**Kick-off: pneumatic gripper with serrated jaws for sprue removal**

We need a small air-driven gripper for the take-out robots that stand beside injection-moulding machines. It bites the sprue, the robot pulls the runner out of the mould, and the gripper drops it. The buyer rents out robot tooling. His units move between customers, get knocked in transit and set-up, and come back to a depot with a bench and hand tools.

**Volume and cost.** 1,000 a year, at a works cost of no more than 70 euros.

**Fits to existing equipment**
- Split clamps for a 20 mm shank, needing at least 25 mm of length.
- Extension tubes, 20 mm outside, with an M17 x 1 inside thread.
- One air hose per gripper, on an M5 push-in fitting (port to ISO 16030), fed by a 3/2 valve. Filtered air, 0.3 to 0.7 MPa. No electrics.

**Performance**
- Take sprues 2 to 10 mm thick, and open at least 15 mm at the outermost teeth.
- Grip with 30 N at 0.3 MPa, 70 N at 0.6 MPa and 90 N at 0.7 MPa, measured 15 mm back from the tips.
- Carry a runner of 0.35 kg.
- Reach at least 30 mm past the gripper's body.
- Let go by itself when the valve vents.

**Size and mass.** No more than 130 mm long without the fitting. With the jaws open, no more than 28 mm thick and 40 mm wide. No more than 250 g.

**Hard use**
- Survive a 250 N sideways knock on the outermost teeth.
- Run a million cycles between overhauls.
- Live with warm air, plastic dust and release agent.
- Allow a worn air seal to be changed with hand tools, without disturbing the jaws.

Layout, materials, processes and suppliers are open.

---

**What the sprue and the knocks ask for**

The bite is modest, but it acts on long jaws. At 0.6 MPa I need 70 N at 15 mm from the tips. The worst structural load is the 250 N knock, which bends jaw, head and shank sideways. One hose and a 3/2 valve mean that air can work one way only. Air closes, springs open.

**Where the cylinder goes**

The 20 mm shank has to exist anyway, so the cylinder goes inside it. The clamp needs 25 mm of shank ahead of the 7.5 mm stub, so a cylinder ahead of the shank would start at 32.5 mm from the rear instead of 9.3. That adds 23 mm to a 116 mm gripper, which makes 139 mm against a limit of 130.

A 16 mm bore leaves 2 mm of wall and gives 201 mm² x 0.6 MPa = 121 N. A 12 mm bore gives only 68 N. After springs and seal that leaves about 40 N at the teeth.

**Swinging jaws, not sliding ones**

Parallel jaws would hold a thick sprue more squarely. But with 15 mm of opening inside 40 mm of width, two carriers in one line are only about 12 mm long each. A 70 N bite 20 mm ahead of a carrier racks it with 70 x 20 / 12 = 117 N at each end. At a friction of 0.15 that costs half the grip, in slides open to plastic dust.

So each jaw turns on a pin, 8.5 mm off the centre line. It opens 11°, which puts the last teeth 17.0 mm apart. The tips reach 33 mm past the nose when closed.

**From piston to teeth**

A wedge on the piston spreads rollers in the jaws' tails, 17 mm behind the pivots. Each ramp slopes 15°, and the stroke is 11.5 mm. Closed, each newton of thrust gives 31 N mm on each jaw.

Return spring, jaw spring and seal take up to 17 N. At 0.6 MPa the bite 31.5 mm ahead of the pivot is (121 - 17) x 31 / 31.5 = 102 N, or about 82 N if friction takes a fifth. Put the other way, 70 N needs about 106 N of thrust, and the bore gives 121 N.

A 20° ramp shortens the stroke but gives only about 60 N. Sliding faces instead of rollers, at a friction of 0.1, pass on about 70% of the force. That is about 85 N at 0.7 MPa before any other loss, and the target is 90 N.

With the sprue on centre, each roller carries at most 141 / (2 sin 15°) = 272 N on a 5.4 mm line. A stiff sprue that presses on one jaw alone can double that, and the contact pressure then rises from about 730 to 1,030 MPa. So wedge and rollers are case-hardened 16MnCr5. With a centred sprue at the innermost tooth the pivots see about 520 N, or 13 MPa on a PTFE-lined bush 4 mm in bore and 10 mm long, and up to twice that in the one-sided case.

A sprue that lies off centre pushes the wedge sideways. A bought 10 mm bush in the head takes that load, with the piston's guide ring as the second support. Two flats on the wedge, 8 mm apart, run in a keyway and keep the ramps facing the rollers.

**Making it let go**

A return spring of 0.8 mm wire pushes the piston back with 4.9 N open and 9.6 N closed. The seal drags with about 3.5 N. The wedge can only push the jaws, so a second spring between them, ahead of the pivots, opens them and keeps the rollers on the ramps. It gives 8 N open and 16 N closed.

**Teeth that hold against the pull**

On a 10 mm sprue the jaws stand about 9° open each, so a smooth face would tend to squeeze it out. Each jaw has nine saw teeth at 3.6 mm pitch, 1.9 mm deep. Their square flanks face the head, so a sprue that slips toward the tips runs into them.

The jaws are stainless 420 with induction-hardened teeth, for wear and release agent. The gullets are straight cuts with one angle cutter.

**Taking the knock**

The jaws are 11.9 mm wide in a 12 mm slot, so the head's cheeks take side loads and the pins are largely spared. At the notch behind the teeth the jaw sees 250 x 31 / 201 mm³ = 39 MPa.

The slot ends in a 16 mm cross bore, where each cheek thins to 4.5 mm. A jaw levering on the nose presses it with about 545 N. A cheek standing alone would see about 545 x 31 / 79 mm³ = 214 MPa, against a yield of about 275 MPa for 6061-T6. A bridge across the nose ties the cheeks, so that the second one shares the load. The jaws are notched to clear it.

**Two housings, cut from bar**

A one-piece housing would need a plug at the rear, sealed against full pressure. I close the barrel at the rear and screw the head into its front with M17 x 0.5. That seam lies on the vented side and needs no seal. It also opens the cylinder for service.

At 1,000 a year and 70 euros I avoid dies and moulds. Head and barrel are turned from aluminium bar, the head is milled to 25 mm square, and both are anodised. The piston is turned brass, the jaws are milled from square bar, and the springs are coiled. Pins, axles, bushes, seal and guide ring are catalogue parts.

**One hose**

The M5 port sits on the axis of the rear stub, inside the M17 x 1 thread, so the hose can run through an extension tube. A stroke uses 201 x 11.5 = 2.3 cm³ of compressed air.

**Assembly and the depot's seal change**

1. Press the guide bush into the head. Put the wedge in through the slot and back through the bush.
2. Fit the return spring and screw the piston, with ring and seal, into the wedge.
3. Screw on the barrel to 8 N m with removable threadlocker.
4. Press bush and roller axle into each jaw. Pin the first jaw, seat the jaw spring, then pin the second.

Bore, ramps and rollers are greased. For a new seal only the barrel comes off. The ends of the wedge's flats catch on the keyway's front edge and keep piston and spring in place.

**Check against the brief**

- Clamp, tube and port: met; 33.5 mm of 20 mm shank against 25, M17 x 1, M5.
- Opening and sprue range: met; 17.0 mm at the last teeth against 15, and the teeth close fully. A 10 mm sprue enters only from the fourth tooth outward.
- Grip: to be tested. I work out 34, 82 and 98 N closed, and 36, 80 and 95 N near full opening. With more friction the 0.7 MPa figure could fall just below 90 N; the jaws would then need longer tails. At the last tooth the bite at 0.6 MPa is only about 59 N.
- Payload 0.35 kg: to be tested on thick sprues and in fast moves. At 0.3 MPa and a friction of 0.2, the last teeth hold 2 x 0.2 x 24 = 10 N against a weight of 3.4 N. The buyer has yet to give the robots' acceleration.
- Reach: met; 33 mm against 30.
- Release: to be tested. The springs beat the seal, but a stiff sprue pressing on one jaw alone leaves little margin against the wedge's drag, which I still have to work out.
- Size: met; 116 mm long, 25 mm thick, 35.1 mm wide, against 130, 28 and 40.
- Mass: estimated at 200 g against 250, to be weighed.
- Knock: stresses are below yield; to be tested.
- A million cycles: to be tested. The jaw spring bows as the jaws close, and I estimate a fatigue margin of only 1.1. Its stress, bow included, needs a proper calculation first.
- Warm air, dust and release agent: to be tested. The slot has no cover or wiper, and must get one if dust jams the jaws. The seal is NBR, so I must ask the buyer how warm the air gets.
- Seal change: met by the layout; only the barrel comes off. It has no spanner flats, so the depot holds it in a 20 mm split clamp and turns the square head.
- Cost: not costed; all pieces and assembly have to be priced against the 70 euros. Bar stock, straight-cut teeth and catalogue parts serve it.

Two more points stay open. The gripper drops its runner if the air supply fails or the hose tears. A manual that demands a fence at the robot, to keep people out from under the runner's path, isn't in the design yet. The buyer must say whether every robot has such a fence; if not, the robots without one must get it before they use the gripper. The clamp also squeezes a 2 mm cylinder wall, so the bore's distortion must be calculated and the tightening torque needs a trial.

design.py (build123d, millimetres) builds the pieces and their assembly, and ends with product, the parts list, where each made piece names the folder of its shop programs. Its other words: bodies: what moves as one, the first standing still; joins: how the copies of a body hold; joints: a tree, each at 0 in the pose drawn; flexible: thin and springy; stops: copies that meet at the end of a range; couples: gears, screws, belts and cables; followers: pushed along until they touch; springs: their two ends; order: each copy with the way it comes from, and how far; show: about six seconds of the product at work; stands: false if it is held, hung or bolted down; mounted: what a wall, door or bench holds; part_of: the larger machine; yearly: how many are made in a year; spec: the ratings, loads, sizes and flows of such a product; drives: what moves each axis; tools: tool points with their payload.

FILE: design.py
"""Single-acting pneumatic sprue gripper GRZ-20-16 with long serrated jaws.

Air enters the barrel's stub and drives the piston forward. The wedge on the piston spreads the
rollers in the jaws' tails, which closes the teeth. Two springs open the gripper on venting.
"""
from math import cos, radians, sin, tan

from build123d import *


BREAK = 0.3  # chamfer of edges and lead-ins
ANODISE_UM = 12  # half of the layer grows outward; the sizes of barrel and body hold with it on
BORE_ALLOWANCE, NUT_ALLOWANCE = 0.02, 0.05  # bores and the inside thread are cut this much over beforehand
CREST_ALLOWANCE, FLANK_ALLOWANCE = 0.04, 0.08  # and the outside threads this much under, in major and pitch diameter

# Barrel, measured from its rear face
SHANK_D, SHANK_L = 20, 33.5  # fits the 20 mm split clamps of end-of-arm tooling
STUB_D, STUB_PITCH, STUB_L = 17, 1, 7.5  # M17 x 1 - 6g for the extension tubes of 20 mm grippers
STUB_CHAMFER, STUB_NECK_D, STUB_NECK_L = 0.7, 15.5, 2  # the relief lets a tube seat on the end of the shank
PORT_D, PORT_PITCH, PORT_L = 5, 0.8, 6  # M5 port for a push-in fitting, ISO 16030
BORE_D, FLOOR_Z = 16, 9.3  # cylinder, H8; its floor is the piston's rear stop
DISH_D, DISH_L = 10, 0.5  # lets the air under the resting piston
JOINT_D, JOINT_PITCH, JOINT_L = 17, 0.5, 7.5  # M17 x 0.5 - 6H/6g between barrel and body
CORE_D, RUNOUT_L = 16.55, 0.5  # that thread's crests are wider than the seal's free lips, which pass them clear
MOUTH_D, MOUTH_LEAD, SEAL_LEAD = 17.3, 30, 15  # lead-ins of the thread and of the bore, degrees
BARREL_L = STUB_L + SHANK_L
JOINT_Z = BARREL_L - JOINT_L
CORE_Z = JOINT_Z - RUNOUT_L
BORE_END = CORE_Z - (CORE_D - BORE_D) / 2 / tan(radians(SEAL_LEAD))

# Body, measured from the shoulder that seats on the barrel
HEAD_D, HEAD_W, HEAD_L = 33, 25, 41.5  # turned round, then milled square
REAR_CONE = 30  # degrees from the shoulder's plane
NOSE_D, NOSE_L = 18, 10
SLOT_W = 12
WINDOW_D, WINDOW_Z = 16, 10.5  # the cross bore that ends the slot
BRIDGE_Z = 39.5  # face of the bridge that ties the cheeks at the nose and shields the jaw spring
BRIDGE_W, BRIDGE_T = 10, 1.2  # its width in the jaws' notches, and its thickness at the crown
PIVOT_X, PIVOT_Z = 8.5, 28
PIN_D, PIN_MOUTH_D = 4, 4.5
PIN_HOLE_D = 3.98  # the h6 pins are 0.012 to 0.02 tight in the cheeks
PIN_LEAD, PIN_LEAD_L = 15, 0.6  # taper of the pins' ends, degrees
SPIGOT_D, SPIGOT_L = 15.95, 11  # pilots in the cylinder; its rim ends the piston's overtravel
SPIGOT_THREAD_L, SPIGOT_NECK_D, SPIGOT_NECK_L = 6.4, 16.2, 1  # the thread's end and its relief
POCKET_D, POCKET_Z = 14, -4  # seat of the return spring
GUIDE_BUSH = dict(bore=10, outer=12, length=6)  # ISO 3547 bush in an H7 seat; it takes the wedge's side load
BUSH_PRESS, BUSH_PLAY = 0.04, 0.02  # the wrapped bushes' oversize, outside and in the bore
KEYWAY_W, KEYWAY_H, KEYWAY_R = 10.4, 8.2, 2  # keys the wedge by its flats
VENT_D = 9  # lets the spring side breathe along the flats into the slot
REAR_CONE_Z = (HEAD_D - SHANK_D) / 2 * tan(radians(REAR_CONE))
ARCH_Z = BRIDGE_Z - BRIDGE_T - SLOT_W / 2
GUIDE_END = POCKET_Z + GUIDE_BUSH["length"]

# Piston, measured from its rear face
PISTON_D, LAND = 15.7, 0.8  # only the seal and the guide ring touch the bore
SEAL_ID, SEAL_H, SEAL_GROOVE_W = 10, 2.55, 2.8  # U-cup 16 x 10 and its groove
SEAL_LIP, SEAL_HEEL, SEAL_PRESS, SEAL_RELIEF = 0.6, 1.2, 0.2, 0.2  # its lips and its heel
RING_ID, RING_GROOVE_W = 12.9, 2.5  # groove for a 2.5 x 1.55 guide strip, ISO 10766
RING_W, RING_PLAY, RING_GAP = 2.4, 0.05, 1
NECK_D, NECK_L = 11.4, 6  # centres the return spring
PILOT_D, PILOT_PLAY, PILOT_L = 6, 0.02, 1.5  # centres the wedge
STUD_D, STUD_PITCH, STUD_L = 5, 0.8, 7.5  # M5
STUD_NECK_D, STUD_NECK_L = 3.9, 1.3  # thread relief
KEY_AF, KEY_DRILL_D, SOCKET_L, SOCKET_DRILL_L = 4, 4.1, 4, 5  # socket for an ISO 2936 key
SEAL_GROOVE_END = LAND + SEAL_GROOVE_W
RING_GROOVE_Z = SEAL_GROOVE_END + LAND
PISTON_L = RING_GROOVE_Z + RING_GROOVE_W + LAND
NECK_Z = PISTON_L + NECK_L

# Jaw, measured from its pivot: x outward, z toward the tip
JAW_W = 11.9  # 0.1 of side play in the slot
JAW_SWING = 11  # degrees from open until the teeth meet, parallel
JAW_RANGE = 12  # a degree in hand for wear, before the piston meets the body's spigot
JAW_L, TAIL_L, TAIL_CHAMFER = 46.5, 21, 2.4
BACK_X, SHOULDER_Z, BACK_SLOPE = 8.7, 3, 16
TIP_R, SHOULDER_R, JAW_EDGE = 2, 5, 0.3
TEETH, TOOTH_PITCH, FIRST_TOOTH_Z = 9, 3.6, 15
TOOTH_FLANK, TOOTH_LAND = 30, 0.3  # the steep flank is square, and faces the head
NOTCH_X, NOTCH_Z, NOTCH_R = -2.7, 13, 0.5  # clears the bridge
NOTCH_W = 10.5  # leaves room for the jaw spring, which bows toward the pivots as the jaws close
BELLY_X = -6  # inner face, where it runs into the notch
LUG_X, LUG_Z, HEEL_X = -4, -18, -2  # inner corner of the tail, clear of the wedge
PIVOT_BUSH = dict(bore=PIN_D, outer=5.5, length=10)  # ISO 3547 bush in an H7 seat
ROLLER_X, ROLLER_Z = -1, -17
ROLLER_D, ROLLER_W, ROLLER_BORE = 7, 6, 2.6  # its play on the axle is packed with grease
AXLE_D, AXLE_L, AXLE_HOLE_D = 2.5, 11.8, 2.48  # DIN 5402 needle roller, pressed into an S7 hole through both sides of the tail
FORK_W, FORK_PLAY = 6.2, 0.5  # pocket for the roller
SEAT_D, SEAT_X, SEAT_Z = 5.8, 1, 7  # spring seat in the notch's floor, level while the jaws are open
DRILL_POINT = 118
CREST_X = -PIVOT_X
TOOTH_DEPTH = (TOOTH_PITCH - TOOTH_LAND) * tan(radians(TOOTH_FLANK))
CRESTS = [FIRST_TOOTH_Z + k * TOOTH_PITCH for k in range(TEETH)]
TIP_X = BACK_X - (JAW_L - SHOULDER_Z) * tan(radians(BACK_SLOPE))
# Corners (x, z, radius) before teeth and notch are cut, from the tail over the back to the tip
JAW_OUTLINE = [(HEEL_X, -TAIL_L, 0), (BACK_X - TAIL_CHAMFER, -TAIL_L, 0), (BACK_X, TAIL_CHAMFER - TAIL_L, 0),
               (BACK_X, SHOULDER_Z, SHOULDER_R), (TIP_X, JAW_L, TIP_R), (CREST_X, JAW_L, 0), (CREST_X, NOTCH_Z, 0),
               (BELLY_X, NOTCH_Z - NOTCH_W / 2, 0), (LUG_X, LUG_Z, 0)]
JAW_HOLES = [(0, 0, PIVOT_BUSH["outer"]), (ROLLER_X, ROLLER_Z, AXLE_HOLE_D)]  # pivot bush and roller axle: x, z, diameter
FORK_FLOOR_X = ROLLER_X + ROLLER_D / 2 + FORK_PLAY
FORK_END_Z = ROLLER_Z + ROLLER_D / 2 + FORK_PLAY  # centre of its round end

# Wedge
STEM_D, WEDGE_ANGLE, WEDGE_TIP_W = 9.98, 15, 1.1  # runs in the guide bush; slope of each ramp
FLATS_W, FLATS_L = 8, 23  # the flats run in the keyway; their ends keep the piston captive when the barrel is off
WEDGE_PILOT_L, WEDGE_THREAD_L, WEDGE_DRILL_L = 2, 10.2, 11.8

# Springs
RETURN_SPRING = dict(wire=0.8, outer=13.5, active_coils=5, free_length=32)  # 4.9 N open, 9.6 N closed
JAW_SPRING = dict(wire=0.8, outer=5.5, active_coils=14, free_length=22)  # 8 N open, 16 N closed


def swung(x, z):
    """A point of the jaw, from its pivot, when the jaw stands open."""
    a = radians(JAW_SWING)
    return x * cos(a) + z * sin(a), z * cos(a) - x * sin(a)


def point_length(d):
    """Length of a twist drill's point."""
    return d / 2 / tan(radians(DRILL_POINT / 2))


# Places in the open gripper, from the rear face
PIVOT_AT = BARREL_L + PIVOT_Z
PISTON_AT = FLOOR_Z
WEDGE_AT = PISTON_AT + NECK_Z
POCKET_AT = BARREL_L + POCKET_Z
ROLLER_AT_X, ROLLER_AT_Z = (a + b for a, b in zip((PIVOT_X, PIVOT_AT), swung(ROLLER_X, ROLLER_Z)))
WEDGE_SLOPE = tan(radians(WEDGE_ANGLE))
APEX_L = ROLLER_AT_Z - WEDGE_AT + (ROLLER_AT_X - ROLLER_D / 2 / cos(radians(WEDGE_ANGLE))) / WEDGE_SLOPE
STEM_L = APEX_L - STEM_D / 2 / WEDGE_SLOPE
WEDGE_L = APEX_L - WEDGE_TIP_W / 2 / WEDGE_SLOPE
STROKE = (PIVOT_X + ROLLER_X - ROLLER_AT_X) / WEDGE_SLOPE + PIVOT_AT + ROLLER_Z - ROLLER_AT_Z
RETURN_SPRING_AT = PISTON_AT + PISTON_L
RETURN_SPRING_L = POCKET_AT - RETURN_SPRING_AT
JAW_SPRING_L = 2 * (PIVOT_X + SEAT_X + point_length(SEAT_D - JAW_SPRING["outer"]))
JAW_SPRING_AT = PIVOT_AT + SEAT_Z

ON_BASE = (Align.CENTER, Align.CENTER, Align.MIN)


def make_body():
    seat_r = GUIDE_BUSH["outer"] / 2
    with BuildPart() as body:
        with BuildSketch(Plane.XZ):
            Polygon((0, 0), (SHANK_D / 2, 0), (HEAD_D / 2, REAR_CONE_Z), (HEAD_D / 2, HEAD_L - NOSE_L), (NOSE_D / 2, HEAD_L),
                    (0, HEAD_L), align=None)
        revolve(axis=Axis.Z)
        # Four flats, which leave a strip of the turned face at each corner
        Box(HEAD_W, HEAD_W, HEAD_L, align=ON_BASE, mode=Mode.INTERSECT)
        # Spigot: pilot, thread and relief
        with BuildSketch(Plane.XZ):
            Polygon((0, -SPIGOT_L), (SPIGOT_D / 2 - BREAK, -SPIGOT_L), (SPIGOT_D / 2, BREAK - SPIGOT_L),
                    (SPIGOT_D / 2, (SPIGOT_D - JOINT_D) / 2 - SPIGOT_THREAD_L), (JOINT_D / 2, -SPIGOT_THREAD_L),
                    (JOINT_D / 2, -SPIGOT_NECK_L), (SPIGOT_NECK_D / 2, -SPIGOT_NECK_L), (SPIGOT_NECK_D / 2, 0), (0, 0), align=None)
        revolve(axis=Axis.Z)
        # Spring pocket, seat of the guide bush, and vent
        with BuildSketch(Plane.XZ):
            Polygon((0, -SPIGOT_L), (POCKET_D / 2 + BREAK / 2, -SPIGOT_L), (POCKET_D / 2, BREAK / 2 - SPIGOT_L), (POCKET_D / 2, POCKET_Z),
                    (seat_r + BREAK, POCKET_Z), (seat_r, POCKET_Z + BREAK), (seat_r, GUIDE_END), (VENT_D / 2, GUIDE_END),
                    (VENT_D / 2, WINDOW_Z), (0, WINDOW_Z), align=None)
        revolve(axis=Axis.Z, mode=Mode.SUBTRACT)
        # Keyway for the wedge
        with BuildSketch(Plane.XY.offset(GUIDE_END)):
            RectangleRounded(KEYWAY_W, KEYWAY_H, KEYWAY_R)
        extrude(amount=WINDOW_Z - GUIDE_END, mode=Mode.SUBTRACT)
        # Keyhole slot for the jaws, and the step down to the bridge
        with BuildSketch(Plane.YZ):
            SlotCenterPoint((0, (WINDOW_Z + ARCH_Z) / 2), (0, ARCH_Z), SLOT_W)
            with Locations((0, WINDOW_Z)):
                Circle(WINDOW_D / 2)
            with Locations((0, BRIDGE_Z)):
                Rectangle(SLOT_W, NOSE_L, align=(Align.CENTER, Align.MIN))
        extrude(amount=HEAD_W, both=True, mode=Mode.SUBTRACT)
        # The slot runs out at the nose on both sides of the bridge
        with Locations((0, 0, ARCH_Z)):
            with GridLocations(BRIDGE_W + HEAD_W, 0, 2, 1):
                Box(HEAD_W, SLOT_W, NOSE_L, align=ON_BASE, mode=Mode.SUBTRACT)
        # Pivot holes, chamfered on both cheeks
        for side in (-1, 1):
            with Locations(Plane((0, side * HEAD_W / 2, PIVOT_Z), x_dir=(1, 0, 0), z_dir=(0, side, 0))):
                with GridLocations(2 * PIVOT_X, 0, 2, 1):
                    CounterSinkHole(PIN_HOLE_D / 2, PIN_MOUTH_D / 2, HEAD_W / 2, counter_sink_angle=90)
    return body.part


def make_barrel():
    neck_z, port_core = STUB_L - STUB_NECK_L, PORT_D - PORT_PITCH
    mouth_z = BARREL_L - (MOUTH_D - JOINT_D) / 2 / tan(radians(MOUTH_LEAD))
    with BuildPart() as barrel:
        with BuildSketch(Plane.XZ):
            Polygon((0, 0), (STUB_D / 2 - STUB_CHAMFER, 0), (STUB_D / 2, STUB_CHAMFER), (STUB_D / 2, neck_z),
                    (STUB_NECK_D / 2, neck_z), (STUB_NECK_D / 2, STUB_L), (SHANK_D / 2 - BREAK, STUB_L), (SHANK_D / 2, STUB_L + BREAK),
                    (SHANK_D / 2, BARREL_L - BREAK / 2), (SHANK_D / 2 - BREAK / 2, BARREL_L), (0, BARREL_L), align=None)
        revolve(axis=Axis.Z)
        # Air port, dish, cylinder, the seal's lead-in, and the thread for the body
        with BuildSketch(Plane.XZ):
            Polygon((0, 0), (PORT_D / 2 + BREAK, 0), (PORT_D / 2, BREAK), (PORT_D / 2, PORT_L), (port_core / 2, PORT_L),
                    (port_core / 2, FLOOR_Z - DISH_L), (DISH_D / 2, FLOOR_Z - DISH_L), (DISH_D / 2, FLOOR_Z), (BORE_D / 2, FLOOR_Z),
                    (BORE_D / 2, BORE_END), (CORE_D / 2, CORE_Z), (CORE_D / 2, JOINT_Z), (JOINT_D / 2, JOINT_Z),
                    (JOINT_D / 2, mouth_z), (MOUTH_D / 2, BARREL_L), (0, BARREL_L), align=None)
        revolve(axis=Axis.Z, mode=Mode.SUBTRACT)
    return barrel.part


def make_piston():
    pilot_r, pilot_end = (PILOT_D - PILOT_PLAY) / 2, NECK_Z + PILOT_L
    stud_end = pilot_end + STUD_L
    with BuildPart() as piston:
        with BuildSketch(Plane.XZ):
            Polygon((0, 0), (PISTON_D / 2 - BREAK, 0), (PISTON_D / 2, BREAK),
                    (PISTON_D / 2, PISTON_L - BREAK), (PISTON_D / 2 - BREAK, PISTON_L), (NECK_D / 2, PISTON_L),
                    (NECK_D / 2, NECK_Z - BREAK), (NECK_D / 2 - BREAK, NECK_Z), (pilot_r, NECK_Z),
                    (pilot_r, pilot_end - BREAK), (pilot_r - BREAK, pilot_end), (STUD_NECK_D / 2, pilot_end),
                    (STUD_NECK_D / 2, pilot_end + STUD_NECK_L), (STUD_D / 2, pilot_end + STUD_NECK_L),
                    (STUD_D / 2, stud_end - (STUD_D - STUD_NECK_D) / 2), (STUD_NECK_D / 2, stud_end), (0, stud_end), align=None)
        revolve(axis=Axis.Z)
        # Grooves for the seal and the guide ring
        with BuildSketch(Plane.XZ):
            for root, z, width in (SEAL_ID, LAND, SEAL_GROOVE_W), (RING_ID, RING_GROOVE_Z, RING_GROOVE_W):
                with Locations((root / 2, z)):
                    Rectangle(PISTON_D / 2, width, align=(Align.MIN, Align.MIN))
        revolve(axis=Axis.Z, mode=Mode.SUBTRACT)
        # Socket by which the piston is screwed into the wedge, with chip room behind it
        with BuildSketch(Plane.XZ):
            Polygon((0, 0), (KEY_DRILL_D / 2 + BREAK, 0), (KEY_DRILL_D / 2, BREAK), (KEY_DRILL_D / 2, SOCKET_DRILL_L),
                    (0, SOCKET_DRILL_L + point_length(KEY_DRILL_D)), align=None)
        revolve(axis=Axis.Z, mode=Mode.SUBTRACT)
        with BuildSketch():
            RegularPolygon(KEY_AF / 2, 6, major_radius=False)
        extrude(amount=SOCKET_L, mode=Mode.SUBTRACT)
    return piston.part


def make_wedge():
    core = STUD_D - STUD_PITCH
    with BuildPart() as wedge:
        Cylinder(STEM_D / 2, WEDGE_L, align=ON_BASE)
        chamfer(wedge.edges().sort_by(Axis.Z)[0], BREAK)
        # Two flat ramps, on which the rollers bear along a line
        with BuildSketch(Plane.XZ):
            Polygon((0, APEX_L), (STEM_D, APEX_L - STEM_D / WEDGE_SLOPE), (STEM_D, APEX_L), align=None)
            mirror(about=Plane.YZ)
        extrude(amount=STEM_D, both=True, mode=Mode.SUBTRACT)
        # Two flats, which keep the ramps toward the rollers; the wedge enters its keyway in no other way
        with GridLocations(0, FLATS_W + STEM_D, 1, 2):
            Box(STEM_D, STEM_D, FLATS_L, align=ON_BASE, mode=Mode.SUBTRACT)
        # Lead-ins of the flats
        with BuildSketch(Plane.YZ):
            Polygon((FLATS_W / 2 - BREAK, 0), (FLATS_W / 2, 0), (FLATS_W / 2, BREAK), align=None)
            mirror(about=Plane.YZ)
        extrude(amount=STEM_D, both=True, mode=Mode.SUBTRACT)
        # Pilot bore and M5 thread for the piston's stud
        with BuildSketch(Plane.XZ):
            Polygon((0, 0), (PILOT_D / 2 + BREAK, 0), (PILOT_D / 2, BREAK), (PILOT_D / 2, WEDGE_PILOT_L),
                    (STUD_D / 2, WEDGE_PILOT_L), (STUD_D / 2, WEDGE_THREAD_L), (core / 2, WEDGE_THREAD_L),
                    (core / 2, WEDGE_DRILL_L), (0, WEDGE_DRILL_L + point_length(core)), align=None)
        revolve(axis=Axis.Z, mode=Mode.SUBTRACT)
    return wedge.part


def make_jaw():
    with BuildPart() as jaw:
        with BuildSketch(Plane.XZ) as outline:
            Polygon(*[(x, z) for x, z, _ in JAW_OUTLINE], align=None)
            for x, z, radius in JAW_OUTLINE:
                if radius:
                    fillet(outline.vertices().sort_by_distance((x, z))[0], radius)
        extrude(amount=JAW_W / 2, both=True)
        # Eased edges, except along the teeth; at the tail they lead the jaw into its slot
        sides = jaw.faces().filter_by(Plane.XZ)
        rim = [edge for edge in sides.edges() if edge.center().X > BELLY_X or edge.center().Z > CRESTS[-1]]
        chamfer(rim, JAW_EDGE)
        # Saw teeth: a gullet behind each crest, and one that runs out at the tip
        with BuildSketch(Plane.XZ):
            with Locations(*[(CREST_X, z) for z in CRESTS + [CRESTS[-1] + TOOTH_PITCH]]):
                Polygon((0, 0), (0, TOOTH_LAND - TOOTH_PITCH), (TOOTH_DEPTH, 0), align=None)
            with Locations((NOTCH_X, NOTCH_Z)):
                RectangleRounded(JAW_W, NOTCH_W, NOTCH_R, align=(Align.MAX, Align.MAX))
        extrude(amount=JAW_W, both=True, mode=Mode.SUBTRACT)
        # Pocket for the roller
        with BuildSketch(Plane.YZ.offset(FORK_FLOOR_X)):
            SlotCenterPoint((0, -TAIL_L), (0, FORK_END_Z), FORK_W)
        extrude(amount=-JAW_W, mode=Mode.SUBTRACT)
        # Bush seat and axle hole, each with a lead-in on both sides
        for side in (-1, 1):
            for x, z, d in JAW_HOLES:
                with Locations(Plane((x, side * JAW_W / 2, z), z_dir=(0, side, 0))):
                    CounterSinkHole(d / 2, d / 2 + BREAK, JAW_W / 2, counter_sink_angle=90)
        # Drilled seat for the opening spring
        seat = Plane.XZ.rotated((0, -JAW_SWING, 0))
        with BuildSketch(seat):
            with Locations((SEAT_X, SEAT_Z)):
                Polygon((-SEAT_D, 0), (point_length(SEAT_D), 0), (0, SEAT_D / 2), (-SEAT_D, SEAT_D / 2), align=None)
        revolve(axis=Axis(seat.from_local_coords((0, SEAT_Z)), seat.x_dir), mode=Mode.SUBTRACT)
    return jaw.part


def make_roller():
    with BuildPart() as roller:
        Cylinder(ROLLER_D / 2, ROLLER_W)
        Hole(ROLLER_BORE / 2)
        chamfer(roller.edges().filter_by(GeomType.CIRCLE), BREAK)
    return roller.part


def pin(d, length):
    end_r = d / 2 - PIN_LEAD_L * tan(radians(PIN_LEAD))
    with BuildPart() as ground:
        with BuildSketch(Plane.XZ):
            Polygon((0, 0), (d / 2, 0), (d / 2, length / 2 - PIN_LEAD_L), (end_r, length / 2), (0, length / 2), align=None)
            mirror(about=Plane.XZ)
        revolve(axis=Axis.Z)
    return ground.part


def make_pivot_pin():
    return pin(PIN_D, HEAD_W)


def make_roller_axle():
    return pin(AXLE_D, AXLE_L)


def bush(bore, outer, length):
    """Wrapped steel bush with a PTFE lining, its outside at the size before it is pressed in."""
    with BuildPart() as sleeve:
        Cylinder((outer + BUSH_PRESS) / 2, length)
        Hole((bore + BUSH_PLAY) / 2)
        chamfer(sleeve.edges().filter_by(GeomType.CIRCLE), BREAK)
    return sleeve.part


def make_guide_bush():
    return bush(**GUIDE_BUSH)


def make_pivot_bush():
    return bush(**PIVOT_BUSH)


def coil(spring, length):
    with BuildPart() as tube:
        with BuildSketch():
            Circle(spring["outer"] / 2)
            Circle(spring["outer"] / 2 - spring["wire"], mode=Mode.SUBTRACT)
        extrude(amount=length)
    return tube.part


def make_return_spring():
    return coil(RETURN_SPRING, RETURN_SPRING_L)


def make_jaw_spring():
    return coil(JAW_SPRING, JAW_SPRING_L)


def make_piston_seal():
    """U-cup with its lips toward the port, at their free size; the bore squeezes them by 12%."""
    inner, outer = SEAL_ID / 2, BORE_D / 2
    with BuildPart() as seal:
        with BuildSketch(Plane.XZ):
            Polygon((inner - SEAL_PRESS, 0), (inner - SEAL_PRESS + SEAL_LIP, 0), ((inner + outer) / 2, SEAL_H - SEAL_HEEL),
                    (outer + SEAL_PRESS - SEAL_LIP, 0), (outer + SEAL_PRESS, 0), (outer - SEAL_RELIEF, SEAL_H - SEAL_HEEL),
                    (outer - SEAL_RELIEF, SEAL_H), (inner, SEAL_H), (inner, SEAL_H - SEAL_HEEL), align=None)
        revolve(axis=Axis.Z)
    return seal.part


def make_guide_ring():
    """Split, so that it springs into its groove."""
    with BuildPart() as ring:
        with BuildSketch():
            Circle((BORE_D - RING_PLAY) / 2)
            Circle(RING_ID / 2, mode=Mode.SUBTRACT)
            Rectangle(RING_GAP, BORE_D, align=(Align.CENTER, Align.MIN), mode=Mode.SUBTRACT)
        extrude(amount=RING_W)
    return ring.part


if __name__ == "__main__":
    jaw, roller, axle, pivot_pin, pivot_bush = make_jaw(), make_roller(), make_roller_axle(), make_pivot_pin(), make_pivot_bush()
    jaw_places = [Rot(0, 0, turn) * Location((PIVOT_X, 0, PIVOT_AT), (0, JAW_SWING, 0)) for turn in (0, 180)]
    in_tail = Location((ROLLER_X, 0, ROLLER_Z), (90, 0, 0))
    assembly = Compound(children=[
        Location((0, 0, BARREL_L)) * make_body(),  # Body-1
        Location((0, 0, 0)) * make_barrel(),  # Barrel-1
        Location((0, 0, POCKET_AT + GUIDE_BUSH["length"] / 2)) * make_guide_bush(),  # Guide bush-1
        Location((0, 0, PISTON_AT)) * make_piston(),  # Piston-1
        Location((0, 0, PISTON_AT + LAND + (SEAL_GROOVE_W - SEAL_H) / 2)) * make_piston_seal(),  # Piston seal-1
        Location((0, 0, PISTON_AT + RING_GROOVE_Z + (RING_GROOVE_W - RING_W) / 2)) * make_guide_ring(),  # Guide ring-1
        Location((0, 0, WEDGE_AT)) * make_wedge(),  # Wedge-1
        Location((0, 0, RETURN_SPRING_AT)) * make_return_spring(),  # Return spring-1
        Location((-JAW_SPRING_L / 2, 0, JAW_SPRING_AT), (0, 90, 0)) * make_jaw_spring(),  # Jaw spring-1
        *[place * jaw for place in jaw_places],  # Jaw
        *[place * Rot(90, 0, 0) * pivot_bush for place in jaw_places],  # Pivot bush
        *[place * Rot(90, 0, 0) * pivot_pin for place in jaw_places],  # Pivot pin
        *[place * in_tail * roller for place in jaw_places],  # Roller
        *[place * in_tail * axle for place in jaw_places],  # Roller axle
    ])

BLUE = "#14a5e6 anodised aluminium"
BUSH = "wrapped PTFE-lined plain bush ISO 3547 {bore} x {outer} x {length}"
SIDES = (("right", 1, 1), ("left", -1, 2))
GRIP_Z, GRIP_N = CRESTS[5], 70  # how far ahead of the pivots the rated bite acts, and its force at 0.6 MPa
THRUST_N, PEAK_THRUST_N, PEAK_BAR = 121, 141, 7
PEAK_GRIP_N, KNOCK_N = 90, 250


def on_teeth(z):
    """A point on the crests of the open right jaw, z ahead of its pivot."""
    x, z = swung(CREST_X, z)
    return [PIVOT_X + x, 0, PIVOT_AT + z]


product = {
    "name": "Pneumatic sprue gripper GRZ-20-16 with serrated jaws",
    "yearly": 1000,
    "pieces": {
        "Body": {"folder": "body", "material": "aluminium 6061-T6", "finish": BLUE,
                 "threads": [{"male": True, "d": JOINT_D, "pitch": JOINT_PITCH, "from": [0, 0, -SPIGOT_THREAD_L], "to": [0, 0, -SPIGOT_NECK_L]}]},
        "Barrel": {"folder": "barrel", "material": "aluminium 6061-T6", "finish": BLUE,
                   "threads": [{"male": False, "d": JOINT_D, "pitch": JOINT_PITCH, "from": [0, 0, JOINT_Z], "to": [0, 0, BARREL_L]},
                               {"male": True, "d": STUB_D, "pitch": STUB_PITCH, "from": [0, 0, 0], "to": [0, 0, STUB_L - STUB_NECK_L]},
                               {"male": False, "d": PORT_D, "pitch": PORT_PITCH, "from": [0, 0, 0], "to": [0, 0, PORT_L]}]},
        "Piston": {"folder": "piston", "material": "brass C360", "finish": "brass",
                   "threads": [{"male": True, "d": STUD_D, "pitch": STUD_PITCH,
                                "from": [0, 0, NECK_Z + PILOT_L + STUD_NECK_L], "to": [0, 0, NECK_Z + PILOT_L + STUD_L]}]},
        "Wedge": {"folder": "wedge", "material": "case-hardening steel 16MnCr5", "finish": "blackened steel",
                  "threads": [{"male": False, "d": STUD_D, "pitch": STUD_PITCH, "from": [0, 0, WEDGE_PILOT_L], "to": [0, 0, WEDGE_THREAD_L]}]},
        "Jaw": {"folder": "jaw", "material": "stainless steel 420", "finish": "stainless steel"},
        "Roller": {"folder": "roller", "material": "case-hardening steel 16MnCr5", "finish": "blackened steel"},
        "Return spring": {"folder": "return_spring", "material": "spring steel", "finish": "blackened steel"},
        "Jaw spring": {"folder": "jaw_spring", "material": "spring steel", "finish": "blackened steel"},
        "Pivot pin": {"bought": f"hardened stainless dowel pin {PIN_D} h6 x {HEAD_W}", "material": "stainless steel 420",
                      "finish": "stainless steel", "grams": 2.4},
        "Roller axle": {"bought": f"hardened needle roller DIN 5402 {AXLE_D} x {AXLE_L}", "material": "bearing steel 100Cr6",
                        "finish": "steel", "grams": 0.45},
        "Pivot bush": {"bought": BUSH.format(**PIVOT_BUSH), "material": "PTFE-lined steel", "finish": "steel", "grams": 0.8},
        "Guide bush": {"bought": BUSH.format(**GUIDE_BUSH), "material": "PTFE-lined steel", "finish": "steel", "grams": 1.5},
        "Piston seal": {"bought": f"pneumatic U-cup lip seal {BORE_D} x {SEAL_ID} x {SEAL_H}, NBR, 12 bar", "material": "rubber NBR",
                        "finish": "black rubber", "grams": 0.3},
        "Guide ring": {"bought": f"split piston guide ring {BORE_D} x {RING_ID} x {RING_W}, filled PTFE", "material": "PTFE",
                       "finish": "brown plastic", "grams": 0.4, "flexible": True},
    },
    "bodies": {
        "frame": ["Body-1", "Barrel-1", "Guide bush-1", "Pivot pin-1", "Pivot pin-2"],
        "piston": ["Piston-1", "Piston seal-1", "Guide ring-1", "Wedge-1"],
        **{f"{name} jaw": [f"Jaw-{n}", f"Pivot bush-{n}", f"Roller axle-{n}"] for name, _, n in SIDES},
        **{f"{name} roller": [f"Roller-{n}"] for name, _, n in SIDES},
    },
    # The threads of barrel (8 N m) and piston (1 N m) also have a removable threadlocker
    "joins": [["Guide bush-1", "Body-1", "press"],
              *[[f"Pivot pin-{n}", "Body-1", "press"] for _, _, n in SIDES],
              *[[f"{piece}-{n}", f"Jaw-{n}", "press"] for piece in ("Pivot bush", "Roller axle") for _, _, n in SIDES]],
    "joints": [
        {"name": "piston", "type": "slide", "on": "frame", "moves": "piston", "at": [0, 0, RETURN_SPRING_AT],
         "axis": [0, 0, 1], "range": [0, STROKE]},
        *[{"name": f"{name} jaw", "type": "hinge", "on": "frame", "moves": f"{name} jaw", "at": [side * PIVOT_X, 0, PIVOT_AT],
           "axis": [0, -side, 0], "range": [0, JAW_RANGE]} for name, side, _ in SIDES],
        *[{"name": f"{name} roller", "type": "hinge", "on": f"{name} jaw", "moves": f"{name} roller",
           "at": [side * ROLLER_AT_X, 0, ROLLER_AT_Z], "axis": [0, side, 0]} for name, side, _ in SIDES],
    ],
    "followers": [{"joint": f"{name} jaw", "between": [f"Roller-{n}", "Wedge-1"], "toward": -1} for name, _, n in SIDES],
    "couples": [{"follows": f"{name} roller", "drive": "piston", "friction": True, "between": [f"Roller-{n}", "Wedge-1"]} for name, _, n in SIDES],
    "stops": [
        {"joint": "piston", "at": 0, "between": ["Piston-1", "Barrel-1"]},
        {"joint": "piston", "at": STROKE, "between": ["Jaw-1", "Jaw-2"]},
    ],
    "springs": [
        {"copy": "Return spring-1", "from": ["piston", [0, 0, RETURN_SPRING_AT]], "to": ["frame", [0, 0, POCKET_AT]]},
        {"copy": "Jaw spring-1", "from": ["left jaw", [-JAW_SPRING_L / 2, 0, JAW_SPRING_AT]],
         "to": ["right jaw", [JAW_SPRING_L / 2, 0, JAW_SPRING_AT]]},
    ],
    # The only supply is air, 0.3 to 0.7 MPa, from a 3/2 valve on the robot to the M5 port; there are no electrics.
    # The bore gives 121 N at 0.6 MPa and 141 N at 0.7 MPa, of which springs and seal take up to 17 N.
    # Wedge and tails give 57 to 62 mm of stroke a radian. After friction each jaw bites at its sixth tooth with
    # about 30, 75 and 90 N at 0.3, 0.6 and 0.7 MPa. The air only closes the jaws; the springs open them.
    "drives": [{"joint": "piston", "by": ["Barrel-1", "Piston-1"], "rated": THRUST_N, "peak": PEAK_THRUST_N, "speed": 90}],
    "tools": [{"on": "Jaw-1", "at": on_teeth(GRIP_Z), "payload_kg": 0.35}],
    # Lithium grease, NLGI 2, goes on the bore, the seal, the ramps and the jaws' sides, and into the rollers' bores.
    # A finger backs the wedge while the piston is screwed in, and a shim keeps the jaws' side play while the pins are pressed.
    # For a new seal only the barrel comes off: wedge, piston and spring stay keyed in the body.
    "order": [
        {"put": ["Body-1"]},
        {"put": ["Guide bush-1"], "from": [0, 0, -1], "travel": 15},
        {"put": ["Wedge-1"], "path": [[0, 0, 22], [20, 0, 0]]},
        {"put": ["Return spring-1"], "from": [0, 0, -1], "travel": 20},
        {"group": "piston", "steps": [
            {"put": ["Piston-1"]},
            {"put": ["Guide ring-1"], "from": [0, 0, 1], "travel": 20},
            {"put": ["Piston seal-1"], "from": [0, 0, -1], "travel": 6}]},
        {"put": ["@piston"], "from": [0, 0, -1], "travel": 18},
        {"put": ["Barrel-1"], "from": [0, 0, -1], "travel": 34},
        *[{"group": f"{name} jaw", "steps": [
            {"put": [f"Jaw-{n}"]},
            {"put": [f"Pivot bush-{n}"], "from": [0, -1, 0], "travel": 12},
            {"put": [f"Roller-{n}"], "from": [-side, 0, 0], "travel": 10},
            {"put": [f"Roller axle-{n}"], "from": [0, -1, 0], "travel": 14}]} for name, side, n in SIDES],
        {"put": ["@right jaw"], "from": [1, 0, 0], "travel": 20},
        {"put": ["Pivot pin-1"], "from": [0, -1, 0], "travel": 26},
        {"put": ["Jaw spring-1"], "from": [-1, 0, 0], "travel": 25},
        {"put": ["@left jaw"], "from": [-1, 0, 0], "travel": 20},
        {"put": ["Pivot pin-2"], "from": [0, -1, 0], "travel": 26},
    ],
    "show": [
        {"move": {"piston": STROKE}, "seconds": 1},
        {"move": {"piston": STROKE}, "seconds": 1},
        {"move": {"piston": 0}, "seconds": 1},
        {"move": {"piston": STROKE}, "seconds": 0.6},
        {"move": {"piston": STROKE}, "seconds": 1.2},
        {"move": {"piston": 0}, "seconds": 1.2},
    ],
    "stands": False,
    "mounted": ["Barrel-1"],
    "part_of": "end-of-arm tool of a take-out robot",
    "spec": {
        "size": [None, HEAD_W, 116],
        "grams": 200,
        "mates": [["Barrel-1", "M5"], ["Barrel-1", "M17x1"]],
        "loads": [{"in": "Barrel-1", "bar": PEAK_BAR},
                  {"on": "Jaw-1", "newtons": PEAK_GRIP_N, "way": [1, 0, 0], "at": on_teeth(GRIP_Z)},
                  {"on": "Jaw-1", "newtons": KNOCK_N, "way": [0, 1, 0], "at": on_teeth(CRESTS[-1])}],
        "flows": [{"of": "air", "bar": PEAK_BAR, "in": [0, 0, 1], "out": [0, 0, PISTON_AT + 1], "bore": 2.5}],
        "work": [{"drive": "piston", "by": "fluid", "out": "right jaw", "travel": JAW_SWING, "newtons": 2 * GRIP_N * GRIP_Z,
                  "rated": THRUST_N}],
    },
}
